Several 300 mm fabs keep asking us for the same thing: somewhere to park full wafer carriers (FOUPs) between tools, where the factory system always knows which lot stands where. I want a smart storage rack, sold as two free-standing racks side by side, one with 12 places and one with 6. Figure on 60 pairs a year. Operators load by hand from the front, with the carrier's door to the rear. Each place has to notice a carrier, read its tag, tell the host over Ethernet within 5 seconds, and show which place to pick even when it's full.

A full carrier weighs 9 kg and is 440 mm wide over its handles and 340 mm high. Underneath are the three SEMI E57 grooves, and a 134.2 kHz tag sits low on the side opposite the door, on the centre line. Nothing else on the carrier may rub. The pair gets 3.7 m by 0.65 m of floor, not counting plugs, and may weigh 250 kg empty. No carrier base above 1,450 mm, 35 mm for a glove beside every handle, 80 mm free above. Rate each shelf for 50 kg with at most 4 mm sag. Floors are out by ±10 mm, and some sites tie racks down with M12 rods. Room air is 20 to 25 °C and falls from the ceiling; everything gets wiped with isopropanol. Carriers must drain static, under 1 Ω from support to earth.

Mains (100 to 240 V, IEC lead) and network come from a service aisle behind. The main electronics must be reachable from the front with carriers in place, and I'd like closed storage for wipes and labels, 10 kg per compartment. We're a stainless tube and sheet fabricator. There's no money for press tools at this volume, and our deburring barrel only takes small pieces.

**Design reasoning**

**What the brief fixes**

A full shelf of four carriers weighs 36 kg, so the 50 kg rating governs: 490 N. For one corner of the frame I take the worst case on an uneven floor, with two diagonal feet carrying everything. Even if the long rack weighed as much as the finished pair (214 kg), a foot would see (214 + 3 × 50)/2 = 182 kg, or 1.8 kN.

**1. Three tiers, because neither two nor four fit**

- A place needs 440 + 35 = 475 mm of width. Two tiers put nine carriers abreast, 4,275 mm against 3,700 mm.
- A tier needs about 342 mm for a seated carrier, 80 mm of air and 43 mm of shelf, so 465 mm. Four tiers under the 1,450 mm limit would put the top of the lowest shelf less than 60 mm above the floor.
- Three tiers fit, with decks at 280, 780 and 1,280 mm. The long rack holds four abreast at 500 mm pitch, the short one two at 520 mm. The low deck leaves a base 110 mm high for electronics and storage.

**2. Pins locate the carrier, not guides**

Corner guides would rub on the shell. Three domed pins meet the E57 grooves instead, whose lead-in steers the carrier to its place.

- Each pin is 12 mm across and 13 mm high. It bears at 45°, 4 mm from its axis, and its tip stays 1.5 mm below the groove's apex.
- A 7.9 mm spigot sits in an 8 mm hole, so the pin can shift only 0.05 mm from the hole's centre.
- A serrated M6 nut holds it from below and makes the earth contact. A 3 mm hexagon socket in the shank holds the pin while the nut turns.

**3. A thin deck with ribs under the pins**

A plain 3 mm deck would add about 76 kg over six decks and save 21 kg of ribs, which takes the pair to about 269 kg. I use 1.5 mm 304 sheet with 40 mm folded edges and two Z ribs, one under each row of pins.

The rear rib takes about 60% of the load, 294 N. With a 200 mm strip of deck its second moment is about 68,000 mm⁴, so sag = 5 × 294 × 2,020³/(384 × 193,000 × 68,000) ≈ 2.4 mm. That is for an even load and rigid ends. Through the deck's sheet the ribs load its end flanges, which are notched at the front posts; their sag is still to be worked out and added.

Holes of 8 mm let air fall behind and between the carriers. An upper long deck has 510 of them, only 2.3% of its area, so most of the air still goes round the deck. The long rack's lowest deck has none, because 26 of them would open above its storage drawer; there all the air goes round.

**4. A welded tube frame that also carries the cables**

Posts and rails are 38 × 38 × 1.5 mm 304 tube. A 25 mm tube with the same wall has 22 mm inside, too little for the 24 mm hexagon of an M16 weld nut. Bare stainless takes the wiping and conducts; paint would break the earth path. Side and rear rails stop a carrier that is knocked off its pins. The reader cable climbs inside the front posts.

Each M16 foot can be screwed out 15 mm with the weld nut still fully engaged. A 13.5 mm hole in each foot plate takes the site's M12 rod.

**5. One reader per place, looking through the steel**

One reader switching twelve remote coils would put leads of different lengths into every tuned circuit. Each place gets its own board under the deck, with a ferrite antenna on a 6 × 50 mm rod.

- Steel would shield the coil, so the deck has a 90 × 26 mm window. A dissipative polycarbonate housing fills it, and a clear film seals it.
- A mechanical switch would touch the carrier. An infrared pair looks up through two 6 mm openings with a wall between them.
- A light pipe comes up about 20 mm in front of the carrier, so a full place still shows its lamp.
- The boards share one four-core chain: 24 V and an RS-485 pair. Only one reads at a time. With about 70 ms for each tag, twelve take 0.84 s.

**6. Controller in a drawer, mains on a rear panel**

A fixed controller would mean working at arm's length under a shelf. The drawer opens 210 mm and brings the whole board at least 65 mm clear of the deck's edge. Ball slides rated for 20 kg carry the drawer and its 10 kg of contents. The other drawer in each rack is free for storage.

The slides need a gap of 10 to 10.5 mm, which a welded bay won't hold. None, one or two 0.8 mm washers behind each slide take up ±1.6 mm across the bay.

Inlet, supply and network coupler sit on one removable panel, wired on the bench. A steel shroud covers the mains parts, so only 24 V and data reach the drawer.

**Making it, at 60 pairs a year**

- Posts and rails: sawn and drilled stock tube with square ends and drain or cable holes.
- Decks and ribs: turret punched and folded, with the pin holes made in one clamping.
- Other sheet parts: laser cut and folded with standard tools. Small plates are tumbled and larger pieces brushed, except the backs and upstands, whose long edges lie against frame and deck. Each back's free end, beside the mains panel, could cut a hand, so that end is brushed too. On the small plates, trays, hoods and shrouds the broken edges aren't drawn.
- Pins: turned from 304 bar, broached and polished.
- Housings: 1,080 a year justify one injection mould, with a straight pull and 1° of draft.
- Threads in thin sheet: hardened clinch nuts and standoffs.

**Bought**

Levelling feet, weld nuts, slides, recessed pulls, light pipes, ferrite rods, 24 V 50 W supplies, fused and switched C14 inlets, RJ45 couplers, 24 V panel sockets, grommets, clips and fasteners.

**Order of assembly**

1. Press the cover nuts into the flat deck and rib blanks, then fold them. Press in the standoffs; weld on the ribs.
2. Weld the two end frames. Stand the left one in the jig and add the long rails.
3. Weld in the base parts, decks and rear panels. Clamp the right end frame against rails and decks, so that no deck is forced between posts, and weld it.
4. Weld on the foot plates; clean and passivate the seams.
5. Fit pins, readers, light pipes, films and labels, then the feet.
6. Run the reader cables, then fit the drawers and their harness.
7. Screw on the wired mains panel.
8. Set and tune each reader; close the deck covers.

**Check against the brief**

| Target | Verdict |
|---|---|
| 12 + 6 places | Met |
| 3.7 × 0.65 m | Met: 3,338 × 580 mm over the feet, drawers shut |
| 250 kg empty | Met: 214 kg |
| Carrier base at most 1,450 mm | Met: 1,292 mm on its pins, frame raised 10 mm |
| 35 mm beside handles | Met: 40 mm at the long rack's ends, 60 mm or more between carriers |
| 80 mm above | Met: about 112 mm after the rib's sag |
| 50 kg, 4 mm sag | About 2.4 mm estimated for the rib; end flanges to be added, then to be tested |
| Floor ±10 mm | Met: 15 mm up, 48 mm down |
| M12 tie-down | Hole provided; the site designs the restraint |
| Only the grooves touched | Met as drawn when seated: 2 mm over the deck, 1.75 mm over the film; the welded deck still needs a flatness limit |
| Presence, tag and host within 5 s | 0.84 s of reading; to be tested |
| Lamp visible on a full place | Met by position |
| Under 1 Ω to earth | To be tested |
| Falling air, wiping | Airflow and film seal to be tested |
| Electronics from the front | Met for the controller; the supply is reached only from behind, and the buyer must say whether it counts |
| Closed storage, 10 kg | Met: about 15 kg with the drawer, against the slides' 20 kg, and no air holes above either storage drawer |
| Mains and network from behind | Met: C14 inlet, 100 to 240 V supply and RJ45 coupler on the rear panel |

Weak spots that stay open:

- The 2.3% open area of the decks, and none at all in the long rack's lowest. The buyer has yet to say what airflow the fabs need.
- The middle readers of the long rack's bottom deck come out only through the open base, with 92 mm under the frame. Unless the buyer agrees to that, the welded middle filler must become removable.
- A replaced reader must be tuned in place; I still have to ask whether the fabs' staff can do it.
- The idle bus sits at 3.3 × 60/840 = 0.24 V, not far above the receivers' 0.2 V threshold. Before release, work it out with tolerances and, if it falls short, lower the bias resistors.

design.py (build123d, millimetres) builds the pieces and their assembly, and ends with product, the parts list, where each made piece names the folder of its shop programs. Its other words: bodies: what moves as one, the first standing still; joins: how the copies of a body hold; joints: a tree, each at 0 in the pose drawn; order: each copy with the way it comes from, and how far; show: about six seconds of the product at work; carries: the load of its use; yearly: how many are made in a year; spec: the ratings, loads, sizes and flows of such a product; harnesses: wires and cables with their ends, holds and runs, cut to length. Part 1 of 2:

FILE: design.py
from collections import defaultdict
from math import sqrt

from build123d import *


# Frames. Each rack is laid out about its own middle.
SPAN = {"Long": 2020, "Short": 1110}  # between the posts
SLOTS = {"Long": 4, "Short": 2}
PITCH = {"Long": 500, "Short": 520}
DEPTH, HEIGHT, RACK_GAP = 560, 1400, 36
TUBE, TUBE_WALL, TUBE_R = 38, 1.5, 3
DRAIN_D, DRAIN_END = 6, 15  # each tube vents and drains at both ends
FRAME_Z = 92
BASE_Z = FRAME_Z + TUBE
GUARD_Z = (560, 1045, HEIGHT)  # tops of the guard rails
POST_Y = (DEPTH - TUBE) / 2
FOOT_PLATE = (145, 100, 4)
ANCHOR_HOLE, ANCHOR_AT = 13.5, (45, 45)  # for the M12 rods that tie each corner to the fab's floor
COLLAR_D, COLLAR_H = 18.8, 1.8  # centring collar of the DIN 929 weld nut
FOOT_D, FOOT_M, FOOT_PITCH, FOOT_H = 58, 16, 2, 120
FOOT_FLATS, FOOT_NECK, WELD_NUT_H, LOCK_NUT_H = 13, (20, 32), 13, 8  # spanner flats under the thread
FOOT_OUT = 50 / FOOT_PITCH * 360  # degrees until it is clear of nut and plate; the first 15 mm are for levelling
FOOT_IN = (FRAME_Z - FOOT_PLATE[2] - LOCK_NUT_H - FOOT_NECK[1]) / FOOT_PITCH * 360
SHEET, BEND_R = 1.5, 3
EDGE_BREAK = 0.3  # on the cut edges that gloves, wipes and cables meet
MID, CORNER = SHEET / 2, SHEET + BEND_R
POST_L, SIDE_L = HEIGHT - SHEET - FRAME_Z, DEPTH - 2 * TUBE

# Decks
DECK_Z = (280, 780, 1280)
EDGE = 40
LIP, LIP_BACK, LIP_STUB, RELIEF = 25, 50, CORNER + 1, 2  # the return lips are cut back at the ends
VENT_D, VENT_PITCH, VENT_Y, VENT_ROWS, REAR_ROWS = 8, 20, 260, 24, 3
CABLE_HOLE, CABLE_Z = 20, -EDGE / 2  # from the decks into the front posts
GROMMET_D, GROMMET_BORE, GROMMET_ROOM = 25, 15, 32  # the decks' end flanges are notched round the grommets
RIB_TOP, RIB_WEB = 15, 20  # Z stiffener: edge and web from its row of pins
BRIDGE = (22, 5, 3.5)  # for cable ties
CLINCH_HOLE = 5.4  # for M4 clinch nuts and M3 standoffs
STANDOFF_H, STANDOFF_THREAD = 12, 6
COVER_T, COVER_MARGIN = 1, 10
LABEL, LABEL_R = (105, 18, 0.5), 2

# Slots: kinematic coupling to SEMI E57, about the wafers' axis
PIN_X, DOOR_PIN_Y, REAR_PIN_Y = 115, 80, -120
PINS = [(-PIN_X, DOOR_PIN_Y), (PIN_X, DOOR_PIN_Y), (0, REAR_PIN_Y)]
PIN_D, PIN_H, DOME_R, CONTACT_R, APEX = 12, 13, 15, 4, 14.5
DOME = (CONTACT_R - DOME_R / sqrt(2), APEX - CONTACT_R - DOME_R / sqrt(2))  # centre of the arc that bears at 45 degrees
BLEND_R = (DOME_R**2 - DOME[0] ** 2 - (PIN_H - DOME[1]) ** 2) / (2 * (DOME_R - PIN_H + DOME[1]))  # rounds the tip fully, and the rim
TIP = (0, PIN_H - BLEND_R)
RIM = (PIN_D / 2 - BLEND_R, DOME[1] + sqrt((DOME_R - BLEND_R) ** 2 - (PIN_D / 2 - BLEND_R - DOME[0]) ** 2))
DOME_ENDS = [tuple(c + (b - c) * DOME_R / (DOME_R - BLEND_R) for b, c in zip(blend, DOME)) for blend in (TIP, RIM)]
CROWN = [(0, PIN_H), *DOME_ENDS, (PIN_D / 2, RIM[1])]  # ends of the arcs about TIP, DOME and RIM
KEY_AF, KEY_L, PILOT_D, PILOT_L, POINT_L = 3, 3, 3.1, 4, 0.9  # a hexagon key in the shank holds the pin while its nut is turned
SPIGOT_D, SPIGOT_L, NECK_D, NECK_L, PIN_M, SHANK_L = VENT_D - 0.1, 1.3, 4.7, 2, 6, 12
COVER_Y = (15 - DEPTH / 2, REAR_PIN_Y + RIB_WEB + 16)  # rows of cover screws

# Readers, about the middle of the board; the antenna lies under the carrier's tag (SEMI E144)
READER_Y, ANTENNA_Y, SENSOR_X, SOCKET_Y = -180, 20, 34, -16
WINDOW, FILM = (90, 26), (102, 38, 0.25)  # a clear film seals the deck's radio window
EYES, EYE_D = (SENSOR_X - 4, SENSOR_X + 4), 6
LAMP_Y, PIPE_D, PIPE_L = -23, 4, 10  # the slot lamp's light pipe comes up in front of the carrier
READER, BOARD_T, BOARD_HOLE = (100, 60), 1.6, 3.5
READER_HOLES = [(-44, -3), (44, -3)]
HOUSING, WALL, DRAFT, ROOT_R = (104, 74, STANDOFF_H - SHEET), 2, 1, 0.7
ROD_D, ROD_L, COIL_D, COIL_L, WIRE_D = 6, 50, 8, 22, 0.4
SADDLE_X, SADDLE_W = 19, 16
LEAD_X, LEAD_PITCH, LEAD_HOLE = 1 - COIL_L / 2, (COIL_D + ROD_D) / 2, 0.7

# Base
FACE_Y = DEPTH / 2 - TUBE_R  # outer faces of fronts and back
INNER_Y = FACE_Y - SHEET
BASE_H = DECK_Z[0] - EDGE - BASE_Z
BASE_MID = BASE_Z + BASE_H / 2
FILLER, BAY, SEAM = 125, {"Wide": 565, "Narrow": 295}, 2
MIDDLE_FILLER = SPAN["Long"] - 2 * (FILLER + BAY["Wide"])
PULL, CUP, PULL_X = (120, 54), (88, 24, 15), {"Wide": (-140, 140), "Narrow": (0,)}
PULL_RIVETS = [(x, z) for x in (-52, 52) for z in (-19, 19)]
FLANGE, RETURN, INSET = 20, 15, 22.5  # channel flanges, returns of the fronts, bearers inside the bay
BEARER_Y = RETURN + SEAM - FACE_Y  # front end of bearers and slides
SLIDE_L, SLIDE_H, SLIDE_T, TRAVEL = 300, 35, 10.25, 210  # the slides take a gap of 10 to 10.5
SHIM_T = 0.8  # none, one or two washers behind each slide set that gap in the welded bay
FIXED_HOLES, MOVING_HOLES = (37, 261), (35, 265)
TRAY_L, TRAY_H, TRAY_Z = 320, 75, BASE_Z + 12
TRAY_BACK = TRAY_L - INNER_Y
TIE_Y, TIE_Z = (100, -60), 37  # tie bars in the bearers
TAB, TAB_HOLES = 22, [(13, -35), (13, 35)]  # the bearers' rear tabs take the mains panel
PANEL_SCREWS = [(s * (BAY["Wide"] / 2 - INSET + x), z) for s in (-1, 1) for x, z in TAB_HOLES]

# Electrics, about the middle of each rack's left drawer bay
CONTROLLER, CONTROLLER_AT, SOCKET_X = (100, 70), (0, -170), 21
CONTROLLER_HOLES = [(x, y) for x in (-45, 45) for y in (-30, 30)]
HOOD, SHROUD = (120, 200, 35), (220, 88, 75)  # covers of controller and mains parts
HOOD_AT, HOOD_NOTCH = (0, -110), 16  # the hood also takes in the plugs and the cable clip
SHROUD_X, SUPPLY_X, INLET_X, COUPLER_X = -80, -135, 5, -235
PAN_Y, PAN_Z = -110, BASE_Z + CORNER
SHROUD_Z = (PAN_Z + SHEET + BASE_Z + BASE_H) / 2
SUPPLY, TERMINAL_PITCH = (99, 82, 30), 9.5
SUPPLY_HOLES = [(x, y) for x in (-37, 37) for y in (-31, 31)]
SCREW_IN, WASHER_T = 2, 0.8  # the washers keep the screws short of the supply's live parts
TERMINALS = [(41, TERMINAL_PITCH * k - 33, 17) for k in range(5)]  # line, neutral, earth, minus, plus
INLET_CUT, COUPLER_CUT = (27.5, 47.5), (16.5, 20.5)  # IEC 60320 C14 and IEC 60603-7 units
INLET_TABS = [(-4, 17.5), (4, 17.5), (0, -11.5)]  # line and neutral behind fuse and switch, and earth
EARTH_STUDS, PAN_STUD = [(-35, 35), (-35, -35), (90, 0)], (235, 255)  # for inlet, supply and frame
OUTLET_CUT, OUTLET_L, OUTLET_X, LUG_T = (12.4, 8.2), 21, 30, 0.8  # 24 V socket in the shroud
BUS_D, BUNDLE_D, CLIP_T, CLIP_ARM, LOOP_Z = 4.8, 10, 1.2, 13, 22
LINK_L, TAIL_L, FEED_L = {"Long": 230, "Short": 240}, {"Long": 185, "Short": 215}, {"Long": 200, "Short": 235}  # free cable
RISER_L, OUTLET_LEAD = 900, 200  # the 24 V leads let the shroud lie beside its panel
TRAY_CLIP, PAN_CLIP = (0, -20), (65, 160)

UP, DOWN = (Align.CENTER, Align.CENTER, Align.MIN), (Align.CENTER, Align.CENTER, Align.MAX)


def row(count, pitch):
    return [(k - (count - 1) / 2) * pitch for k in range(count)]


def slots(size):
    return row(SLOTS[size], PITCH[size])


def borders(size):
    return row(SLOTS[size] - 1, PITCH[size])


def stations(size):
    """Where the cover screws stand along a deck."""
    return sorted(borders(size) + row(2, SPAN[size] - 2 * LIP_BACK - 30))


def columns(size):
    return row(SPAN[size] // VENT_PITCH - 1, VENT_PITCH)


def full_columns(size):
    return sorted(columns(size)[:2] + columns(size)[-2:] + [b + x for b in borders(size) for x in row(2, VENT_PITCH)])


def vents(size):
    """A band of air holes along the rear, and two columns on each side of every slot."""
    return [(x, VENT_Y - k * VENT_PITCH) for x in columns(size) for k in range(VENT_ROWS if x in full_columns(size) else REAR_ROWS)]


def feet(cover):
    return [(x, 0) for x in row(2, cover[0] + FLANGE + 2)]


def folded(plane, length, *corners):
    """Sheet folded along its middle line, reaching equally to both sides of the plane."""
    with BuildPart() as section:
        with BuildSketch(plane):
            with BuildLine():
                FilletPolyline(*corners, radius=BEND_R + MID)
            trace(line_width=SHEET)
        extrude(amount=length / 2, both=True)
    return section.part


def channel(plane, length, width, leg):
    """The web's outside lies on the plane's x axis, and the legs rise from it."""
    x = width / 2 - MID
    return folded(plane, length, (-x, leg), (-x, MID), (x, MID), (x, leg))


def deburred(sheet, thickness=SHEET, holes_too=False):
    """Breaks the cut outline on both faces, except in the narrow bend reliefs."""
    with BuildPart() as part:
        add(sheet)
        across = {edge for edge in part.edges() if abs(edge.length - thickness) < 0.001}
        holes = {edge for face in part.faces() for hole in face.inner_wires() for edge in hole.edges()}
        rim = [face for face in part.faces() if across & set(face.edges()) and not holes & set(face.edges()) and face.area > (CORNER + RELIEF) * thickness]
        outline = [edge for face in rim for edge in face.edges() if edge not in across]
        chamfer(outline + [edge for edge in part.edges() if holes_too and edge in holes], EDGE_BREAK)  # the brush leaves it rounded
    return part.part


# ---- Frames


def tube(length, hole, places):
    with BuildPart() as part:
        with BuildSketch():
            RectangleRounded(TUBE, TUBE, TUBE_R)
            offset(amount=-TUBE_WALL, mode=Mode.SUBTRACT)
        extrude(amount=length)
        for z in places:
            with Locations(Location((TUBE / 2, 0, z), (0, 90, 0))):
                Hole(hole / 2, 2 * TUBE_WALL)
    return part.part


def make_front_post():
    return tube(POST_L, CABLE_HOLE, [z + CABLE_Z - FRAME_Z for z in DECK_Z])


def make_rear_post():
    return tube(POST_L, DRAIN_D, [DECK_Z[-1] - EDGE - DRAIN_END - FRAME_Z])  # it drains through the weld nut


def make_rail(length):
    return tube(length, DRAIN_D, [DRAIN_END, length - DRAIN_END])


def make_post_cap():
    with BuildPart() as cap:
        with BuildSketch():
            RectangleRounded(TUBE, TUBE, TUBE_R)
        extrude(amount=SHEET)
    return cap.part


def make_foot_plate():
    with BuildPart() as plate:
        with BuildSketch():
            with Locations((-TUBE / 2, -TUBE / 2)):
                RectangleRounded(*FOOT_PLATE[:2], TUBE_R, align=Align.MIN)
            Circle(COLLAR_D / 2 + 0.1, mode=Mode.SUBTRACT)
            with Locations(ANCHOR_AT):
                Circle(ANCHOR_HOLE / 2, mode=Mode.SUBTRACT)
            with Locations((TUBE / 2 + DRAIN_END, 0), (0, TUBE / 2 + DRAIN_END)):  # under the base rails' drains
                Circle(DRAIN_D / 2 + 2, mode=Mode.SUBTRACT)
        extrude(amount=FOOT_PLATE[2] / 2, both=True)
    return plate.part


# ---- Decks, with the top face at z = 0


def deck_shell(size):
    x, y, low = SPAN[size] / 2, DEPTH / 2, MID - EDGE
    with BuildPart() as deck:
        add(folded(Plane.YZ, 2 * x, (LIP - y, low), (MID - y, low), (MID - y, -MID), (y - MID, -MID), (y - MID, low), (y - LIP, low)))
        with Locations((-x, 0), (x, 0)):
            Box(2 * (CORNER + 1), DEPTH - 2 * CORNER, 2 * CORNER, mode=Mode.SUBTRACT)
            with Locations((0, 0, -EDGE)):
                Box(2 * LIP_BACK, DEPTH - 2 * LIP_STUB, 2 * CORNER, mode=Mode.SUBTRACT)
        with BuildPart():
            add(channel(Plane.XZ.rotated((180, 0, 0)), DEPTH - 2 * (CORNER + RELIEF), 2 * x, EDGE))
            with Locations((-x, -POST_Y, -LIP_STUB), (x, -POST_Y, -LIP_STUB)):
                Box(2 * CORNER, GROMMET_ROOM, EDGE, align=DOWN, mode=Mode.SUBTRACT)
    return deck.part


def make_deck(size, vented=True):
    r, rim = VENT_D / 2, VENT_D / 2 + EDGE_BREAK
    vent = turned((0, 0), (rim, 0), (r, -EDGE_BREAK), (r, EDGE_BREAK - SHEET), (rim, -SHEET), (0, -SHEET))
    with BuildPart() as deck:
        add(deburred(deck_shell(size)))
        with Locations([(s, COVER_Y[0], SHEET - EDGE) for s in stations(size)]):
            Hole(CLINCH_HOLE / 2, CORNER)
        with BuildSketch():
            with Locations([(s + u, v) for s in slots(size) for u, v in PINS]):
                Circle(VENT_D / 2)
            with Locations([(s, READER_Y) for s in slots(size)]):
                with Locations((0, ANTENNA_Y)):
                    Rectangle(*WINDOW)
                with Locations(READER_HOLES):
                    Circle(CLINCH_HOLE / 2)
                with Locations((0, LAMP_Y)):
                    Circle(PIPE_D / 2)
        extrude(amount=-SHEET, mode=Mode.SUBTRACT)
        if vented:
            with Locations(vents(size)):
                add(vent, mode=Mode.SUBTRACT)
    return deck.part


def make_stiffener(size):
    length, width, rise = BRIDGE
    with BuildPart() as rib:
        add(folded(Plane.YZ, SPAN[size] - 2 * CORNER, (-RIB_TOP, -SHEET - MID), (RIB_WEB, -SHEET - MID), (RIB_WEB, MID - EDGE), (RIB_WEB + LIP, MID - EDGE)))
        with Locations([(s + x, 0) for s in slots(size) for x, _ in PINS] + [(x, 0) for x in full_columns(size)]):
            Hole(VENT_D / 2, EDGE / 2)
        with Locations([(s, COVER_Y[1] - REAR_PIN_Y, SHEET - EDGE) for s in stations(size)]):
            Hole(CLINCH_HOLE / 2, CORNER)
        for y, mode in ((RIB_WEB - MID, Mode.ADD), (RIB_WEB + MID, Mode.SUBTRACT)):
            with BuildSketch(Plane.XY.offset(CABLE_Z)):
                with Locations([(x, y) for x in stations(size)]):
                    Trapezoid(length, rise, 45, rotation=180, align=(Align.CENTER, Align.MIN))
            extrude(amount=width / 2, both=True, mode=mode)
    return rib.part


def make_cover(size):
    with BuildPart() as cover:
        with BuildSketch():
            with Locations((0, sum(COVER_Y) / 2)):
                RectangleRounded(SPAN[size] - COVER_MARGIN, COVER_Y[1] - COVER_Y[0] + 2 * COVER_MARGIN, 3)
            with Locations([(x, y) for x in stations(size) for y in COVER_Y]):
                Circle(2.5, mode=Mode.SUBTRACT)
            with Locations([(x, y) for x, y in vents(size) if y <= REAR_PIN_Y]):
                Circle(VENT_D / 2, mode=Mode.SUBTRACT)
        extrude(amount=-COVER_T)
    return cover.part


def make_panel(width, height):
    with BuildPart() as panel:
        Box(width, height, SHEET, align=DOWN)
    return panel.part


def make_upstand(size):
    return make_panel(SPAN[size], HEIGHT - TUBE - DECK_Z[-1])


def make_sticker(length, width, thickness):
    with BuildPart() as sticker:
        with BuildSketch():
            RectangleRounded(length, width, LABEL_R)
        extrude(amount=thickness)
    return sticker.part


# ---- Slots


def make_pin():
    neck, floor, lead_in = -SPIGOT_L - NECK_L, PILOT_L - SHANK_L, (PIN_M - NECK_D) / 2
    with BuildPart() as pin:
        with BuildSketch(Plane.XZ):
            with BuildLine():
                Polyline(CROWN[-1], (PIN_D / 2, 0), (SPIGOT_D / 2, 0), (SPIGOT_D / 2, -SPIGOT_L), (NECK_D / 2, -SPIGOT_L), (NECK_D / 2, neck),
                         (PIN_M / 2, neck), (PIN_M / 2, lead_in - SHANK_L), (NECK_D / 2, -SHANK_L),
                         (PILOT_D / 2, -SHANK_L), (PILOT_D / 2, floor), (0, floor + POINT_L), CROWN[0])
                for start, end, radius in zip(CROWN, CROWN[1:], (BLEND_R, DOME_R, BLEND_R)):
                    RadiusArc(start, end, radius)
            make_face()
        revolve(axis=Axis.Z)
        with BuildSketch(Plane.XY.offset(-SHANK_L)):
            RegularPolygon(KEY_AF / 2, 6, major_radius=False)
        extrude(amount=KEY_L, mode=Mode.SUBTRACT)
    return pin.part


def make_reader_housing():
    length, width, height = HOUSING
    rib, seat = 0.7 * WALL, ROD_D / 2 + 0.2
    with BuildPart() as housing:
        with BuildSketch():
            RectangleRounded(length, width, 4)
        extrude(amount=-WALL, taper=DRAFT)
        with BuildSketch(Plane.XY.offset(-WALL)):  # a rib steadies the board's front edge
            with Locations((0, (WALL - READER[1]) / 2)):
                Rectangle(ROD_L, rib)
        extrude(amount=WALL - height, taper=DRAFT)
        with BuildSketch():  # the radio window lies flush in the deck
            with Locations((0, ANTENNA_Y)):
                RectangleRounded(WINDOW[0] - 2 * ROOT_R, WINDOW[1] - 2 * ROOT_R, 1)
        extrude(amount=SHEET, taper=DRAFT)
        with BuildSketch(Plane.XY.offset(-WALL)):
            with Locations((0, ANTENNA_Y)):
                RectangleRounded(WINDOW[0] - 2.3 * WALL, WINDOW[1] - 2.3 * WALL, 1)
        extrude(amount=WALL, taper=DRAFT, mode=Mode.SUBTRACT)
        fillet(housing.edges(Select.LAST).group_by(Axis.Z)[-1], ROOT_R)
        with BuildSketch():  # two saddles for the rod, and a light barrier between the sensor's eyes
            with Locations([(x, ANTENNA_Y) for x in (-SADDLE_X, SADDLE_X, SENSOR_X)]):
                Rectangle(rib, SADDLE_W)
        extrude(amount=-height, taper=DRAFT)
        fillet([edge for face in housing.faces() for root in face.inner_wires() for edge in root.edges()], ROOT_R)
        with BuildSketch(Plane.YZ):
            with Locations((ANTENNA_Y, COIL_D / 2 - height)):
                Circle(seat)
                Trapezoid(2 * seat + 1.5, COIL_D / 2, 80, align=(Align.CENTER, Align.MAX))
        extrude(amount=ROD_L / 2, both=True, mode=Mode.SUBTRACT)
        with Locations([(x, ANTENNA_Y) for x in EYES]):
            Hole(EYE_D / 2)
        with Locations(*READER_HOLES, (0, LAMP_Y)):
            Hole(CLINCH_HOLE / 2 + 0.3)
    return housing.part


def board(size, holes, peg, pegs):
    with BuildPart() as part:
        with BuildSketch():
            Rectangle(*size)
            with Locations(holes):
                Circle(BOARD_HOLE / 2, mode=Mode.SUBTRACT)
            with Locations(pegs):
                Circle(peg / 2, mode=Mode.SUBTRACT)
        extrude(amount=BOARD_T)
    return part.part


def make_reader_board():
    return board(READER, READER_HOLES, LEAD_HOLE, [(LEAD_X, ANTENNA_Y + y) for y in row(2, LEAD_PITCH)])


def make_controller_board():
    return board(CONTROLLER, CONTROLLER_HOLES, 3.25, [(x, CONTROLLER[1] / 2 - 11) for x in row(2, 11.4)])


def make_antenna_coil():
    with BuildPart() as coil:
        Cylinder(COIL_D / 2, COIL_L)
        with Locations([Location((0, y, LEAD_X), (0, 90, 0)) for y in row(2, LEAD_PITCH)]):
            Cylinder(WIRE_D / 2, COIL_D / 2 + BOARD_T + 1, align=UP)  # start and finish leave at one end, and go through the board
        Hole(ROD_D / 2)
    return coil.part


# ---- Base


def make_base_side():
    return channel(Plane.ZX, 2 * INNER_Y, BASE_H, FLANGE)


def make_bearer():
    end = INNER_Y - CORNER - 0.5
    with BuildPart() as bearer:
        add(channel(Plane.ZX.offset((end + BEARER_Y) / 2), end - BEARER_Y, BASE_H, FLANGE))
        add(folded(Plane.XY, BASE_H - 2 * CORNER - 1, (MID, 0), (MID, INNER_Y - MID), (TAB, INNER_Y - MID)))
        with Locations([Location((x, INNER_Y, z), (90, 0, 0)) for x, z in TAB_HOLES]):
            Hole(CLINCH_HOLE / 2, CORNER)
        with BuildSketch(Plane.YZ):
            with Locations([(BEARER_Y + y, 0) for y in FIXED_HOLES]):
                Circle(CLINCH_HOLE / 2)
            with Locations([(y, z - TIE_Z) for y in TIE_Y for z in (-4, 4)]):
                SlotOverall(8, 3)
        extrude(amount=SHEET, mode=Mode.SUBTRACT)
    return bearer.part


def make_back(size):
    with BuildPart() as back:
        add(make_panel(SPAN[size] - FILLER - BAY["Wide"], BASE_H))
        chamfer(back.faces().sort_by(Axis.X)[0].edges().filter_by(Axis.Y), EDGE_BREAK)  # the free end, beside the mains panel
    return back.part


def make_mains_panel():
    with BuildPart() as panel:
        add(make_panel(BAY["Wide"] - 2 * SEAM, BASE_H - 2 * SEAM))
        with BuildSketch():
            with Locations(PANEL_SCREWS):
                Circle(2.75)
            with Locations((0, SHROUD_Z - BASE_MID)):
                with Locations((INLET_X, 0)):
                    Rectangle(*INLET_CUT)
                with Locations((COUPLER_X, 0)):
                    Rectangle(*COUPLER_CUT)
                with Locations([(SUPPLY_X + x, y) for x, y in SUPPLY_HOLES]):
                    Circle(2)
                with Locations([(SHROUD_X + x, y) for x, y in feet(SHROUD)]):
                    Circle(2.5)
        extrude(amount=-SHEET, mode=Mode.SUBTRACT)
    return panel.part


def make_cable_pan():  # carries the drawer's cable loop
    with BuildPart() as pan:
        add(folded(Plane.YZ, BAY["Wide"] - 2 * INSET, (INNER_Y, MID), (PAN_Y, MID), (PAN_Y, -FLANGE)))
        with Locations((PAN_CLIP[0], PAN_CLIP[1] + CLIP_ARM)):
            Hole(CLINCH_HOLE / 2)
    return pan.part


def make_front(kind):
    with BuildPart() as front:
        add(channel(Plane.YZ.rotated((180, 0, 0)), BAY[kind] - 2 * SEAM, BASE_H - 2 * SEAM, RETURN))
        with BuildSketch():
            with Locations([(x, 0) for x in PULL_X[kind]]):
                RectangleRounded(CUP[0] + 1, CUP[1] + 1, 3)
                with Locations(PULL_RIVETS):
                    Circle(1.65)
        extrude(amount=-SHEET, mode=Mode.SUBTRACT)
    return front.part


def make_tray(kind):
    width, length = BAY[kind] - 2 * (INSET + SHIM_T + SLIDE_T), TRAY_L - CORNER - 0.5
    with BuildPart() as tray:
        add(channel(Plane.XZ.offset(INNER_Y - length / 2), length, width, TRAY_H))
        add(folded(Plane.YZ, width - 2 * CORNER - 1, (0, MID), (TRAY_BACK - MID, MID), (TRAY_BACK - MID, TRAY_H)))
        with BuildSketch(Plane.YZ):
            with Locations([(BEARER_Y + y, BASE_MID - TRAY_Z) for y in MOVING_HOLES]):
                Circle(2.05)
        extrude(amount=width, both=True, mode=Mode.SUBTRACT)
        if kind == "Wide":
            with Locations(Location((TRAY_CLIP[0], TRAY_BACK, LOOP_Z), (90, 0, 0))):
                Hole(CABLE_HOLE / 2, CORNER)
            with Locations((TRAY_CLIP[0] + CLIP_ARM, TRAY_CLIP[1])):
                Hole(CLINCH_HOLE / 2)
            with Locations(CONTROLLER_AT):
                with Locations(CONTROLLER_HOLES):
                    Hole(CLINCH_HOLE / 2)
            with Locations(HOOD_AT):
                with Locations(feet(HOOD)):
                    Hole(CLINCH_HOLE / 2)
    return tray.part


def hat(cover, hole):
    """A box on two feet, folded down from its roof."""
    width, length, height = cover
    x, y, z = width / 2 - MID, length / 2 + CORNER, height - MID
    with BuildPart() as part:
        add(folded(Plane.XZ, length, (-width / 2 - FLANGE, MID), (-x, MID), (-x, z), (x, z), (x, MID), (width / 2 + FLANGE, MID)))
        add(folded(Plane.YZ, width - 2 * CORNER - 1, (-y, 0.5), (-y, z), (y, z), (y, 0.5)))
        with Locations((-x, 0, height / 2), (x, 0, height / 2)):  # walls and ends reach past their bends and close the corners
            Box(SHEET, 2 * y - SHEET - 0.5, height - 2 * LIP_STUB)
        with Locations((0, -y, 0.5), (0, y, 0.5)):
            Box(2 * x - SHEET - 0.5, SHEET, height - LIP_STUB - 0.5, align=UP)
        with Locations(feet(cover)):
            Hole(hole / 2)
    return part.part


def make_controller_hood():
    with BuildPart() as hood:
        add(hat(HOOD, 5))
        with BuildSketch(Plane.XZ):
            SlotOverall(2 * HOOD_NOTCH, HOOD_NOTCH, rotation=90)
        extrude(amount=-HOOD[1], mode=Mode.SUBTRACT)
    return hood.part


def make_mains_shroud():
    with BuildPart() as shroud:
        add(hat(SHROUD, CLINCH_HOLE))
        with BuildSketch(Plane.XY.offset(SHROUD[2])):
            with Locations((OUTLET_X, 0)):
                Rectangle(*OUTLET_CUT)
            with Locations((SUPPLY_X - SHROUD_X, 0)):
                with GridLocations(10, 50, 7, 2):
                    SlotOverall(30, 3, rotation=90)
        extrude(amount=-SHEET, mode=Mode.SUBTRACT)
    return shroud.part


# ---- Bought parts


def turned(*profile):
    with BuildPart() as part:
        with BuildSketch(Plane.XZ):
            Polygon(*profile, align=None)
        revolve(axis=Axis.Z)
    return part.part


def make_round(d, length, bore=0):
    return turned((bore / 2, 0), (d / 2, 0), (d / 2, length), (bore / 2, length))


def make_screw(d, length):  # ISO 7380
    with BuildPart() as screw:
        Cylinder(0.95 * d, 0.55 * d, align=UP)
        fillet(screw.edges().sort_by(Axis.Z)[-1], 0.47 * d)
        Cylinder(d / 2, length, align=DOWN)
        with BuildSketch(Plane.XY.offset(0.2 * d)):
            RegularPolygon(0.32 * d, 6, major_radius=False)
        extrude(amount=d, mode=Mode.SUBTRACT)
    return screw.part


def make_nut(d, flats, height, flange=0):
    with BuildPart() as nut:
        with BuildSketch():
            RegularPolygon(flats / 2, 6, major_radius=False)
        extrude(amount=height)
        if flange:
            Cylinder(flange / 2, 1.1, align=UP)
        Hole(d / 2)
    return nut.part


def make_weld_nut():
    with BuildPart() as nut:
        add(make_nut(FOOT_M, 24, WELD_NUT_H))
        Cylinder(COLLAR_D / 2, COLLAR_H, align=DOWN)
        Hole(FOOT_M / 2)
    return nut.part


def make_standoff():
    floor = STANDOFF_H - STANDOFF_THREAD
    return turned((0, 0), (CLINCH_HOLE / 2, 0), (CLINCH_HOLE / 2, STANDOFF_H), (1.5, STANDOFF_H), (1.5, floor), (0, floor))


def make_light_pipe():
    with BuildPart() as pipe:
        Cylinder(PIPE_D / 2 + 0.5, 1.5, align=UP)
        fillet(pipe.edges().sort_by(Axis.Z)[-1], 1.2)
        Cylinder(PIPE_D / 2 + 0.04, 2 * SHEET, align=DOWN)
        Cylinder(PIPE_D / 2 - 0.1, PIPE_L, align=DOWN)
    return pipe.part


def make_clinch_nut():
    return turned((2, -0.9), (2.7, -0.9), (2.7, 0), (3.95, 0), (3.95, 2), (2, 2))


def make_rivet(d, grip):  # as set
    return turned((0, 0.3 * d), (0.5 * d, 0.3 * d), (d, 0.1 * d), (d, 0), (d / 2, 0), (d / 2, -grip), (0.72 * d, -grip), (0.54 * d, -grip - d), (0, -grip - d))


def make_grommet(panel):
    with BuildPart() as grommet:
        with Locations((0, 0, 1), (0, 0, -panel - 1)):
            Cylinder(GROMMET_D / 2, 2)
        fillet(grommet.edges(), 0.8)
        Cylinder(CABLE_HOLE / 2, panel, align=DOWN)
        Hole(GROMMET_BORE / 2)
        fillet(grommet.edges().filter_by(GeomType.CIRCLE).filter_by(lambda e: abs(e.radius - GROMMET_BORE / 2) < 0.01), 0.4)
    return grommet.part


def make_foot():
    with BuildPart() as foot:
        with BuildSketch(Plane.XZ):
            with BuildLine():
                Polyline((11, 15), (FOOT_M / 2, FOOT_NECK[0]), (FOOT_M / 2, FOOT_H), (0, FOOT_H), (0, 0), (FOOT_D / 2, 0), (FOOT_D / 2, 4))
                RadiusArc((11, 15), (FOOT_D / 2, 4), 30)
            make_face()
        revolve(axis=Axis.Z)
        with Locations([(x, 0, FOOT_NECK[0]) for x in row(2, FOOT_FLATS + FOOT_M)]):
            Box(FOOT_M, FOOT_M, FOOT_NECK[1] - FOOT_NECK[0], align=UP, mode=Mode.SUBTRACT)
    return foot.part


def make_pull():
    with BuildPart() as pull:
        with BuildSketch():
            RectangleRounded(*PULL, 4)
            with Locations(PULL_RIVETS):
                Circle(1.65, mode=Mode.SUBTRACT)
        extrude(amount=SHEET)
        with BuildSketch():
            RectangleRounded(*CUP[:2], 3)
        extrude(amount=-CUP[2])
        with BuildSketch(Plane.XY.offset(SHEET)):
            RectangleRounded(CUP[0] - 2, CUP[1] - 2, 2)
        extrude(amount=-CUP[2], mode=Mode.SUBTRACT)
        with Locations((0, CUP[1] / 2 - 2)):
            Box(CUP[0], 4, SHEET, align=UP)  # the lip that the fingers hook behind
    return pull.part


def slide_rail(height, web, lip, start, holes):
    """A C rail along y, with its web at x = web and its lips reaching to x = lip."""
    with BuildPart() as rail:
        with BuildSketch(Plane.XZ.offset(-start)):
            with Locations(((web + lip) / 2, 0)):
                RectangleRounded(abs(lip - web), height, 0.5)
                with Locations((1.2 if lip > web else -1.2, 0)):
                    Rectangle(abs(lip - web), height - 2.4, mode=Mode.SUBTRACT)
        extrude(amount=2 * start - SLIDE_L)
        with Locations([Location((web, y, 0), (0, 90, 0)) for y in holes]):
            Hole(2.15)
    return rail.part


def make_fixed_rail():
    with BuildPart() as rail:
        add(slide_rail(SLIDE_H, 0, SLIDE_T - 0.8, 0, FIXED_HOLES))
        with Locations((SLIDE_T / 2 - 0.4, SLIDE_L - 1)):
            Box(SLIDE_T - 0.8, 2, SLIDE_H - 2)  # the stop at the back
    return rail.part


def make_moving_rail():
    return slide_rail(SLIDE_H - 2.6, SLIDE_T, 3.2, 2, MOVING_HOLES)


def make_cable_clip():
    r = BUNDLE_D / 2 + CLIP_T
    with BuildPart() as clip:
        with BuildSketch(Plane.XZ):
            Rectangle(CLIP_ARM + 5, 2 * CLIP_T, align=Align.MIN)
            with Locations((0, r)):
                Circle(r)
                Circle(BUNDLE_D / 2, mode=Mode.SUBTRACT)
        extrude(amount=5, both=True)
        with Locations((CLIP_ARM, 0)):
            Hole(2.2)
    return clip.part


def snap_in(cut, depth):
    """A panel unit: its flange lies on z = 0, and two barbs spring out behind the sheet."""
    x = cut[0] / 2
    with BuildPart() as unit:
        Box(cut[0] + 4, cut[1] + 4, 3, align=UP)
        Box(cut[0] - 0.4, cut[1] - 0.4, depth, align=DOWN)
        with BuildSketch(Plane.XZ):
            Polygon((-x - 0.7, -SHEET), (0.2 - x, -8), (x - 0.2, -8), (x + 0.7, -SHEET), align=None)
        extrude(amount=4, both=True)
    return unit.part


def make_inlet():
    with BuildPart() as inlet:
        add(snap_in(INLET_CUT, 24))
        with BuildSketch(Plane.XY.offset(3)) as mouth:
            with Locations((0, -13.5)):
                Rectangle(24.6, 16.6)
            chamfer(mouth.vertices().group_by(Axis.Y)[-1], 5)
        extrude(amount=-16.5, mode=Mode.SUBTRACT)
        with Locations((-7, -15.5, -6), (7, -15.5, -6), (0, -11.5, -6)):
            Box(2, 4, 15)
        with Locations([(x, y, -24) for x, y in INLET_TABS]):
            Box(0.8, 4.8, 8, align=DOWN)
        with Locations((0, 14, 3)):
            Box(19.2, 13, 18, mode=Mode.SUBTRACT)  # the rocker's well
        with Locations((0, 0.5, 3)):
            Box(23, 7, 1)  # fuse drawer
    return inlet.part


def make_rocker():
    with BuildPart() as rocker:
        with BuildSketch(Plane.XZ):
            Polygon((-8.8, 3.2), (-8.2, -3), (8.2, -3), (8.8, 3.2), (0, 1.8), align=None, rotation=9)
        extrude(amount=6.3, both=True)
    return rocker.part


def make_coupler():
    with BuildPart() as coupler:
        add(snap_in(COUPLER_CUT, 30))
        with Locations((0, 0, 3), (0, 0, -30)):
            Box(11.9, 6.9, 27, mode=Mode.SUBTRACT)
    return coupler.part


def make_outlet():
    with BuildPart() as outlet:
        add(snap_in(OUTLET_CUT, OUTLET_L))
        with Locations((0, 0, 3)):
            Box(9.8, 5.6, 9.6, align=DOWN, mode=Mode.SUBTRACT)
    return outlet.part


def make_power_supply():
    length, width, height = SUPPLY
    x, y, z = TERMINALS[2]
    with BuildPart() as supply:
        Box(length, width, height, align=UP)
        with Locations((x, 0, SHEET)):
            Box(length - 2 * x, width, height, align=UP, mode=Mode.SUBTRACT)
        with Locations((x - 1, y)):
            Box(15, 5 * TERMINAL_PITCH, z, align=UP)
            with GridLocations(0, TERMINAL_PITCH, 1, 6):
                Box(15, 1.5, height - 5, align=UP)  # barriers between the terminals
        with Locations(SUPPLY_HOLES):
            Hole(1.5, SCREW_IN)
    return supply.part


# ---- The carriers that the racks hold: SEMI E47.1, door toward +y, z = 0 at the pins' feet; solid inside
POD_REAR, POD_DOOR, POD_FLOOR, POD_ROOF, POD_TOP = -178, 166, 18, 300, 335
CARD, CARD_Z, PANE, PANE_Z = (128, 150), 85, (100, 124), 224


def make_carrier():
    with BuildPart() as pod:
        with BuildSketch(Plane.XY.offset(POD_FLOOR)) as plan:  # right half of the shell
            Polygon((0, POD_REAR + 4), (70, POD_REAR + 4), (134, -158), (163, -50), (172, 130), (0, 130), align=None)
            fillet(plan.vertices().sort_by(Axis.Y)[2:4], 45)
        extrude(amount=POD_ROOF - POD_FLOOR)
        with BuildSketch(Plane.XY.offset(POD_ROOF)):  # raised middle of the roof
            Polygon((0, POD_REAR), (66, POD_REAR), (85, -130), (125, -40), (125, 130), (0, 130), align=None)
        extrude(amount=3)
        with Locations((0, POD_REAR, 8)):
            Box(66, 10, POD_ROOF - 8, align=Align.MIN)
        with BuildSketch(Plane((70, POD_REAR + 4, 0), x_dir=(4, 1, 0), z_dir=(1, -4, 0))):  # shield beside the window
            Polygon((3, 78), (28, 68), (48, 80), (48, 245), (28, 257), (3, 250), align=None)
        extrude(amount=2.5)
        with Locations(Location((157, -30, 160), (0, 90, 0))):
            Cylinder(38, 24)
        with BuildSketch(Plane((0, -5, 55), x_dir=(1, 0, 0), z_dir=(0, -5, 2))) as grip:  # slanted handle
            with BuildLine():
                Polyline((215, 215), (150, 215), (150, 0), (204, 0))
                ThreePointArc((204, 0), (220, 130), (215, 215))
            make_face()
            fillet(grip.vertices().sort_by(Axis.X)[-2:], 14)
            offset(amount=-12, mode=Mode.SUBTRACT)
        extrude(amount=14, both=True)
        mirror(about=Plane.YZ)
        with BuildSketch(Plane.XY.offset(4)) as sole:  # bottom plate
            Polygon((-178, POD_REAR + 2), (178, POD_REAR + 2), (178, 130), (-178, 130), align=None)
            fillet(sole.vertices().group_by(Axis.Y)[0], 100)
        extrude(amount=POD_FLOOR - 4)
        for y, grow, depth in ((POD_DOOR, 0, 10), (POD_DOOR - 14, 0, 10), (POD_DOOR - 28, 0, 10), (POD_DOOR, -8, 40)):
            with BuildSketch(Plane.XZ.offset(-y)):  # ribbed door frame
                with Locations((0, 163)):
                    RectangleRounded(390 + grow, 318 + grow, 28)
            extrude(amount=depth)
        with Locations((0, 0, POD_ROOF)):
            Box(110, 110, POD_TOP - POD_ROOF, align=UP)
        with BuildSketch(Plane.XY.offset(POD_TOP)):  # robot flange
            RectangleRounded(142, 142, 10)
            with PolarLocations(71, 4):
                RegularPolygon(7, 4, mode=Mode.SUBTRACT)
        extrude(amount=-7)
        with Locations((0, 0, POD_TOP)):
            Cone(8, 18, 10, align=DOWN, mode=Mode.SUBTRACT)
        for x, y in PINS:  # radial 90 degree grooves, in pads that give the 10 mm lead-in of SEMI E57
            across = Plane((x, y, 0), x_dir=(-y, x, 0), z_dir=(x, y, 0))
            with BuildSketch(across):
                Polygon((-15, 2), (15, 2), (15, 5), (-15, 5), align=None)
            extrude(amount=30, both=True)
            with BuildSketch(across):
                RegularPolygon(APEX, 4)
            extrude(amount=30, both=True, mode=Mode.SUBTRACT)
    return pod.part


def make_carrier_window():
    with BuildPart() as pane:
        with BuildSketch():
            Rectangle(*PANE)
            with GridLocations(*PANE, 2, 2):
                Circle(11, mode=Mode.SUBTRACT)
        extrude(amount=2)
        with GridLocations(0, 10, 1, 11):
            Box(60, 3, 3, align=UP)
    return pane.part


def make_card_holder():
    with BuildPart() as holder:
        with BuildSketch():
            RectangleRounded(*CARD, 7)
            SlotOverall(85, 3, mode=Mode.SUBTRACT)
            with GridLocations(0, CARD[1], 1, 2):
                SlotOverall(90, 8, mode=Mode.SUBTRACT)
            with GridLocations(CARD[0], 75, 2, 2):
                Rectangle(7, 9, mode=Mode.SUBTRACT)
        extrude(amount=5)
    return holder.part


# ---- Layout: every copy's place, with its joins and its step of assembly
X, Y, Z = Vector(1, 0, 0), Vector(0, 1, 0), Vector(0, 0, 1)
FRONT, REAR, FLIP = Rot(90, 0, 0), Rot(90, 180, 0), Rot(180, 0, 0)  # a piece's z toward the front, the rear, the floor
places, bodies = defaultdict(list), {"frame": []}
joins, joints, order, harnesses, carries = [], [], [], [], []


def copies(name, *spots):
    places[name] += spots
    return [f"{name}-{k + 1}" for k in range(len(places[name]))][-len(spots):]


def fit(name, spots, way, travel=60, steps=order):
    names = copies(name, *spots)
    steps.append({"put": names, "from": way, "travel": travel})
    return names


def join(kind, these, those):
    joins.extend([a, b, kind] for a in these for b in those)


def group(name, steps, way, travel, into=order):
    into.extend([{"group": name, "steps": steps}, {"put": [f"@{name}"], "from": way, "travel": travel}])
    return [copy for step in steps for copy in step["put"]]


def last(name):
    return f"{name}-{len(places[name])}"


def points(at, *spots):
    return [list((at * Pos(spot)).position) for spot in spots]


def lay_frame(size, at):
    """TIG-welded tube frame, with the rails' drains facing the floor. The steps that close it are left until the decks lie in the jig."""
    x, heights = (SPAN[size] + TUBE) / 2, [z - TUBE / 2 for z in (BASE_Z, *GUARD_Z)]
    front, rear, sides, rails, closing = [], [], [], [], []
    for s, way, when in ((-1, Z, order), (1, X, closing)):
        steps = []
        for name, posts, y in (("Front post", front, -POST_Y), ("Rear post", rear, POST_Y)):
            posts += fit(name, [at * Pos(s * x, y, FRAME_Z) * Rot(0, 0, 90 + 90 * s)], Z, HEIGHT, steps)
            join("weld", fit("Post cap", [at * Pos(s * x, y, HEIGHT - SHEET)], Z, steps=steps), posts[-1:])
        sides.append(fit("Side rail", [at * Pos(s * x, -SIDE_L / 2, z) * Rot(-90, 0, 90) for z in heights], -s * X, steps=steps))
        join("weld", sides[-1], [front[-1], rear[-1]])
        group(f"end frame {len(places['Front post'])}", steps, way, 60, when)
    for t, posts, levels in ((-1, front, heights[:1]), (1, rear, heights)):
        some = fit(f"{size} rail", [at * Pos(-SPAN[size] / 2, t * POST_Y, z) * Rot(0, 90, 0) for z in levels], t * Y)
        join("weld", some, posts)
        rails += some
        for s, post, side in zip((-1, 1), posts, sides):
            corner, steps = at * Pos(s * x, t * POST_Y), []
            plate = fit("Foot plate", [corner * Pos(0, 0, FRAME_Z - FOOT_PLATE[2] / 2) * Rot(90 + 90 * t, 90 + 90 * s, 0)], Z, steps=steps)
            join("weld", fit("Weld nut", [corner * Pos(0, 0, FRAME_Z)], Z, steps=steps) + [post, some[0], side[0]], plate)
            group(plate[0].lower(), steps, -Z, 30, closing)
    return front, rear, rails, closing


def lay_feet(size, at):
    for corner in GridLocations(SPAN[size] + TUBE, 2 * POST_Y, 2, 2):
        steps = []
        foot = fit("Foot", [at * corner], Z, steps=steps)[0].lower()
        nut = fit("Lock nut", [at * corner * Pos(0, 0, FRAME_Z - FOOT_PLATE[2]) * FLIP], Z, steps=steps)[0].lower()
        pair = group(foot, steps, -Z, 60)
        bodies.update({foot: pair[:1], nut: pair[1:]})
        # In use the foot stays on the floor, and the frame rises or sinks
        screw = {"type": "screw", "at": (at * corner).position, "axis": Z, "pitch": FOOT_PITCH}
        joints.append({"name": foot, "on": "frame", "moves": foot, **screw, "range": [-FOOT_OUT, FOOT_IN], "after": {nut: -FOOT_IN}, "comes_out": True})
        joints.append({"name": nut, "on": foot, "moves": nut, **screw, "range": [-FOOT_IN, 0]})


def clinch(name, spots, way, steps, sheet):
    join("press", fit(name, spots, way, 20, steps), sheet)  # the sheet flows into a groove in the shank


def lay_deck(size, at, covered):
    """The stiffeners are spot welded under the rows of pins."""
    steps = []
    name = "Closed deck" if size == "Long" and not covered else f"{size} deck"  # no air holes above the long rack's storage drawer
    deck = fit(name, [at], Z, steps=steps)
    clinch("Standoff", [at * Pos(s + x, READER_Y + y) * FLIP for s in slots(size) for x, y in READER_HOLES], Z, steps, deck)
    ribs = fit(f"{size} stiffener", [at * Pos(0, y) for y in (REAR_PIN_Y, DOOR_PIN_Y)], -Z, steps=steps)
    join("weld", ribs, deck)
    if covered:  # these nuts are clinched into the flat blanks, before bending
        for sheet, y in zip((deck, ribs[:1]), COVER_Y):
            nuts = copies("Clinch nut", *[at * Pos(x, y, SHEET - EDGE) for x in stations(size)])
            steps.append({"put": nuts, "path": [5 * Z, LIP * Y, -EDGE * Z]})
            join("press", nuts, sheet)
    group(deck[0].lower(), steps, -Y, DEPTH + 20)
    return deck, ribs


def lay_pins(size, at):
    pins = fit("Pin", [at * Pos(s + x, y) for s in slots(size) for x, y in PINS], Z)
    for x, y in PINS:  # the nuts come up in front of the cable pan and pass over the bearers
        nuts = copies("Flange nut", *[at * Pos(s + x, y, -2 * SHEET) * FLIP for s in slots(size)])
        order.append({"put": nuts, "path": [-15 * Z, Vector(-x / 2, -10), -45 * Z, (READER_Y - y) * Y, -150 * Z]})
    carries.append({"on": pins, "newtons": 500})
    return pins


def lay_slots(size, at, deck):
    heads, readers = [at * Pos(s, READER_Y, -SHEET) for s in slots(size)], []
    fit("Reader housing", heads, -Z, 200)
    under = Pos(0, 0, -HOUSING[2] - BOARD_T)
    for head in heads:
        steps, axis = [], head * Pos(0, ANTENNA_Y, COIL_D / 2 - HOUSING[2]) * Rot(0, 90, 0)
        rod = fit("Ferrite rod", [axis * Pos(0, 0, -ROD_L / 2)], Z, steps=steps)
        coil = fit("Antenna coil", [axis], X, steps=steps)
        readers += fit("Reader board", [head * under], -Z, steps=steps)
        join("glue", coil, rod + readers[-1:])  # the coil is bedded on the board in silicone along both sides
        join("solder", coil, readers[-1:])
        group(readers[-1].lower(), steps, -Z, 200)
    fit("Screw M3", [head * under * Pos(x, y) * FLIP for head in heads for x, y in READER_HOLES], -Z, 200)
    join("press", fit("Light pipe", [head * Pos(0, LAMP_Y, SHEET) for head in heads], Z), deck)
    join("glue", fit("Window film", [head * Pos(0, ANTENNA_Y, SHEET) for head in heads], Z), deck)
    spots = [at * Pos(x, LABEL[1] - DEPTH / 2) for x in [70 - SPAN[size] / 2, *borders(size)]]
    join("glue", fit("Label", spots, Z), deck)
    return readers


def lay_clip(at, steps):
    clip = fit("Cable clip", [at * Pos(0, 0, SHEET)], Z, 20, steps)
    fit("Screw M4", [at * Pos(CLIP_ARM, 0, SHEET + 2 * CLIP_T)], Z, 20, steps)
    return clip[0]


def lay_pan(at):
    steps = []
    pan = fit("Cable pan", [at], Z, steps=steps)
    clinch("Clinch nut", [at * Pos(PAN_CLIP) * Pos(0, CLIP_ARM) * FLIP], -Z, steps, pan)
    join("weld", fit("Earth stud", [at * Pos(*PAN_STUD, SHEET)], Z, steps=steps), pan)
    group(pan[0].lower(), steps, Z, 120)
    return pan


def lay_bearer(at, nuts):
    steps = []
    bearer = fit("Bearer", [at], Z, steps=steps)
    clinch("Clinch nut", [at * Pos(SHEET, BEARER_Y + y) * Rot(0, 90, 0) for y in FIXED_HOLES], at.x_axis.direction, steps, bearer)
    if nuts:
        clinch("Clinch nut", [at * Pos(x, INNER_Y - SHEET, z) * FRONT for x, z in TAB_HOLES], -Y, steps, bearer)
    return group(bearer[0].lower(), steps, Z, 120)[0]


def lay_controller(floor, tray, steps):
    at, hood = floor * Pos(CONTROLLER_AT), floor * Pos(HOOD_AT)
    clinch("Standoff", [at * Pos(p) for p in CONTROLLER_HOLES], -Z, steps, tray)
    clinch("Clinch nut", [hood * Pos(p) * FLIP for p in feet(HOOD)] + [floor * Pos(TRAY_CLIP) * Pos(CLIP_ARM, 0) * FLIP], -Z, steps, tray)
    fit("Controller board", [at * Pos(0, 0, STANDOFF_H)], Z, steps=steps)
    fit("Screw M3", [at * Pos(*p, STANDOFF_H + BOARD_T) for p in CONTROLLER_HOLES], Z, steps=steps)
    fit("Tray grommet", [floor * Pos(TRAY_CLIP[0], TRAY_BACK, LOOP_Z) * REAR], Y, steps=steps)
    lay_clip(floor * Pos(TRAY_CLIP), steps)
    fit("Controller hood", [hood * Pos(0, 0, SHEET)], Z, steps=steps)
    fit("Screw M4", [hood * Pos(*p, 2 * SHEET) for p in feet(HOOD)], Z, steps=steps)


def lay_drawer(name, kind, at, controller):
    steps, face, floor = [], at * Pos(0, -FACE_Y, BASE_MID) * FRONT, at * Pos(0, 0, TRAY_Z)
    tray = fit(f"{kind} tray", [floor], Z, steps=steps)
    join("weld", fit(f"{kind} front", [face], -Y, steps=steps), tray)
    fit("Pull", [face * Pos(x, 0) for x in PULL_X[kind]], -Y, steps=steps)
    fit("Pull rivet", [face * Pos(x + u, v, SHEET) for x in PULL_X[kind] for u, v in PULL_RIVETS], -Y, steps=steps)
    for s in (-1, 1):
        slide = at * Pos(s * (BAY[kind] / 2 - INSET - SHIM_T), BEARER_Y, BASE_MID) * Rot(0, 90 + 90 * s, 0)
        fit("Slide shim", [slide * Pos(-SHIM_T, y) * Rot(0, 90, 0) for y in FIXED_HOLES], -s * X)
        pair = fit("Fixed rail", [slide], -s * X) + fit("Moving rail", [slide], s * X, steps=steps)
        fit("Screw M4", [slide * Pos(1.2, y) * Rot(0, 90, 0) for y in FIXED_HOLES], -s * X)
        fit("Slide rivet", [slide * Pos(SLIDE_T - 1.2, y) * Rot(0, -90, 0) for y in MOVING_HOLES], s * X, steps=steps)
    if controller:
        lay_controller(floor, tray, steps)
    bodies[name] = group(name, steps, -Y, TRAY_L + 20)
    joints.append({"name": name, "type": "slide", "on": "frame", "moves": name, "at": slide.position, "axis": -Y, "range": [0, TRAVEL], "holds_by": pair})

def lay_mains(size, at):
    """All mains parts are wired and covered on the bench, and go in from behind on one panel."""
    steps, inside, outside = [], at * Pos(0, INNER_Y, SHROUD_Z) * FRONT, at * Pos(0, FACE_Y, SHROUD_Z)
    fit("Flange nut", [at * Pos(*PAN_STUD, PAN_Z + SHEET + 1 + LUG_T)], Z, 20)
    panel = fit("Mains panel", [at * Pos(0, INNER_Y, BASE_MID) * FRONT], Y, steps=steps)
    join("weld", fit("Earth stud", [inside * Pos(p) for p in EARTH_STUDS], -Y, steps=steps), panel)
    join("snap", fit("Coupler", [outside * Pos(COUPLER_X, 0) * REAR], Y, steps=steps), panel)
    inlet = outside * Pos(INLET_X, 0) * REAR
    pivot, switch = inlet * Pos(0, 14, 2), f"{size.lower()} switch"
    unit = copies("Inlet", inlet) + copies("Rocker", pivot)
    steps.append({"put": unit, "from": Y, "travel": 60})
    join("snap", unit[:1], panel)
    bodies[switch] = unit[1:]
    joints.append({"name": switch, "type": "hinge", "on": "frame", "moves": switch, "at": pivot.position, "axis": Z, "range": [0, 18], "holds_by": unit})
    fit("Power supply", [inside * Pos(SUPPLY_X, 0)], -Y, steps=steps)
    for name, z in (("Supply washer", 0), ("Supply screw", WASHER_T)):
        fit(name, [outside * Pos(SUPPLY_X, 0) * REAR * Pos(*p, z) for p in SUPPLY_HOLES], Y, steps=steps)
    fit("Flange nut", [inside * Pos(*p, 1 + LUG_T) for p in EARTH_STUDS], -Y, steps=steps)
    seat = inside * Pos(SHROUD_X, 0)
    shroud = fit("Mains shroud", [seat], -Y, steps=steps)
    clinch("Clinch nut", [seat * Pos(*p, SHEET) for p in feet(SHROUD)], -Y, steps, shroud)  # nuts and socket are in the shroud beforehand
    join("snap", fit("Outlet", [seat * Pos(OUTLET_X, 0, SHROUD[2])], -Y, steps=steps), shroud)
    fit("Screw M4", [outside * Pos(SHROUD_X + x, 0) * REAR for x, _ in feet(SHROUD)], Y, steps=steps)
    group(panel[0].lower(), steps, Y, 120)
    fit("Screw M4", [at * Pos(x, FACE_Y, BASE_MID + z) * REAR for x, z in PANEL_SCREWS], Y)


def bus(start, end):
    """24 V and one RS-485 pair."""
    cores = [("+24V", "red", 0.3), ("GND", "black", 0.3), ("A", "white", 0.05), ("B", "blue", 0.05)]
    return {"kind": "4x0.25 cable", "d": BUS_D, "from": start, "to": end, "cores": [[net, str(k), str(k), *rest] for k, (net, *rest) in enumerate(cores, 1)]}


def link(first, second, way, holds, **threaded):
    ends = {end: {"board": reader, "ref": ref} for end, (reader, ref) in zip("ab", (first, second))}
    ends["a"] |= threaded
    harnesses.append({"name": f"Bus link {len(harnesses) + 1}", "after": last("Post grommet"), "ends": ends, "holds": holds,
                      "runs": [["a", *way, "b"]], "cables": [bus("a", "b")]})


def bridge_tie(tier, rib, x):
    return {"tie": rib[0], "at": points(tier, (x, REAR_PIN_Y + RIB_WEB - MID - BRIDGE[2] - BUS_D / 2, CABLE_Z))[0], "along": X}


def wire_readers(size, tiers, ribs, readers):
    """One daisy chain: along the bottom deck, up the right front post, back along the middle deck and up the left one."""
    for tier, rib, some in zip(tiers, ribs, readers):
        for x, left, right in zip(borders(size), some, some[1:]):
            link((left, "J2"), (right, "J1"), [LINK_L[size], "tie", LINK_L[size]], {"tie": bridge_tie(tier, rib, x)})
    for k, s, ref, end in ((0, 1, "J2", -1), (1, -1, "J1", 0)):  # a cord draws each riser down its post before the lower housing goes on
        turn = [(s * (SPAN[size] / 2 + x), y - POST_Y, z) for x, y, z in ((-25, 125, 0), (-60, 40, 0), (-35, 3, 0), (0, 0, 0), (18, 0, 12), (24, 0, 50))]
        way = points(tiers[k], *[(x, y, CABLE_Z + z) for x, y, z in turn]) + points(tiers[k + 1], *[(x, y, CABLE_Z - z) for x, y, z in turn[::-1]])
        ties = {name: bridge_tie(tiers[n], ribs[n], stations(size)[end]) for n, name in enumerate(("low", "high"), k)}
        link((readers[k][end], ref), (readers[k + 1][end], ref), [TAIL_L[size], "low", RISER_L, *way, "high", TAIL_L[size]], ties, fitted_in_place=True)


def wire_mains(size, at, clip):
    inside, count = at * Pos(0, INNER_Y, SHROUD_Z) * FRONT, len(places["Earth stud"])
    screws = points(inside * Pos(SUPPLY_X, 0), *TERMINALS)
    tabs = points(places["Inlet"][-1], *[(x, y, -28) for x, y in INLET_TABS])
    tails = points(places["Outlet"][-1], *[(x, 0, -OUTLET_L) for x in row(2, 4.2)])
    frame, first, second, panel = ({"on": f"Earth stud-{k + 1}", "by": "ring M6", "at": points(places["Earth stud"][k], (0, 0, 1))[0], "out": out, "row": axis}
                                   for k, (out, axis) in enumerate(((-X, Z), (X, -Y), (Z, -Y), (X, -Y)), count - 4))
    ends = {f"inlet {pole}": {"on": last("Inlet"), "by": "spade 4.8", "at": tab, "out": -Y} for pole, tab in zip("LNE", tabs)}
    ends |= {f"supply {pole}": {"on": last("Power supply"), "by": "ring M3", "at": screw, "out": X, "row": -Y} for pole, screw in zip("LNE-+", screws)}
    ends |= {f"outlet {pole}": {"on": last("Outlet"), "by": "lead", "at": tail, "out": Y} for pole, tail in zip("+-", tails)}  # pin 1 is plus, as on the drawer's plug
    ends |= {"stud 1": first, "stud 2": second}
    slack = points(inside, (-70, 20, 25), (-115, 28, 50), (-115, 5, 55), (-65, 0, 38))  # over the supply, away from the inlet
    leads = [("L", "inlet L", "supply L", "brown", [125]), ("N", "inlet N", "supply N", "blue", [115]),
             ("PE", "inlet E", "stud 1", "green-yellow", [105]), ("PE", "stud 2", "supply E", "green-yellow", [60]),
             ("PE>GND", "stud 2", "supply -", "black", [75]),  # earths the 24 V side
             ("VIN", "supply +", "outlet +", "red", [OUTLET_LEAD, *slack]), ("GND", "supply -", "outlet -", "black", [OUTLET_LEAD, *slack])]
    harnesses.append({"name": f"{size} mains", "after": last("Power supply"), "ends": ends, "runs": [[a, *way, b] for _, a, b, _, way in leads],
                      "wires": [[net, f"{a}.1", f"{b}.1", f"0.75 mm2 {colour} 600 V", 0.4] for net, a, b, colour, _ in leads]})
    harnesses.append({"name": f"{size} earth bond", "after": clip, "ends": {"frame": frame, "panel": panel},
                      "runs": [["frame", 200, *points(at, (175, 250, SHROUD_Z + 35)), "panel"]], "wires": [["PE", "frame.1", "panel.1", "1.5 mm2 green-yellow"]]})
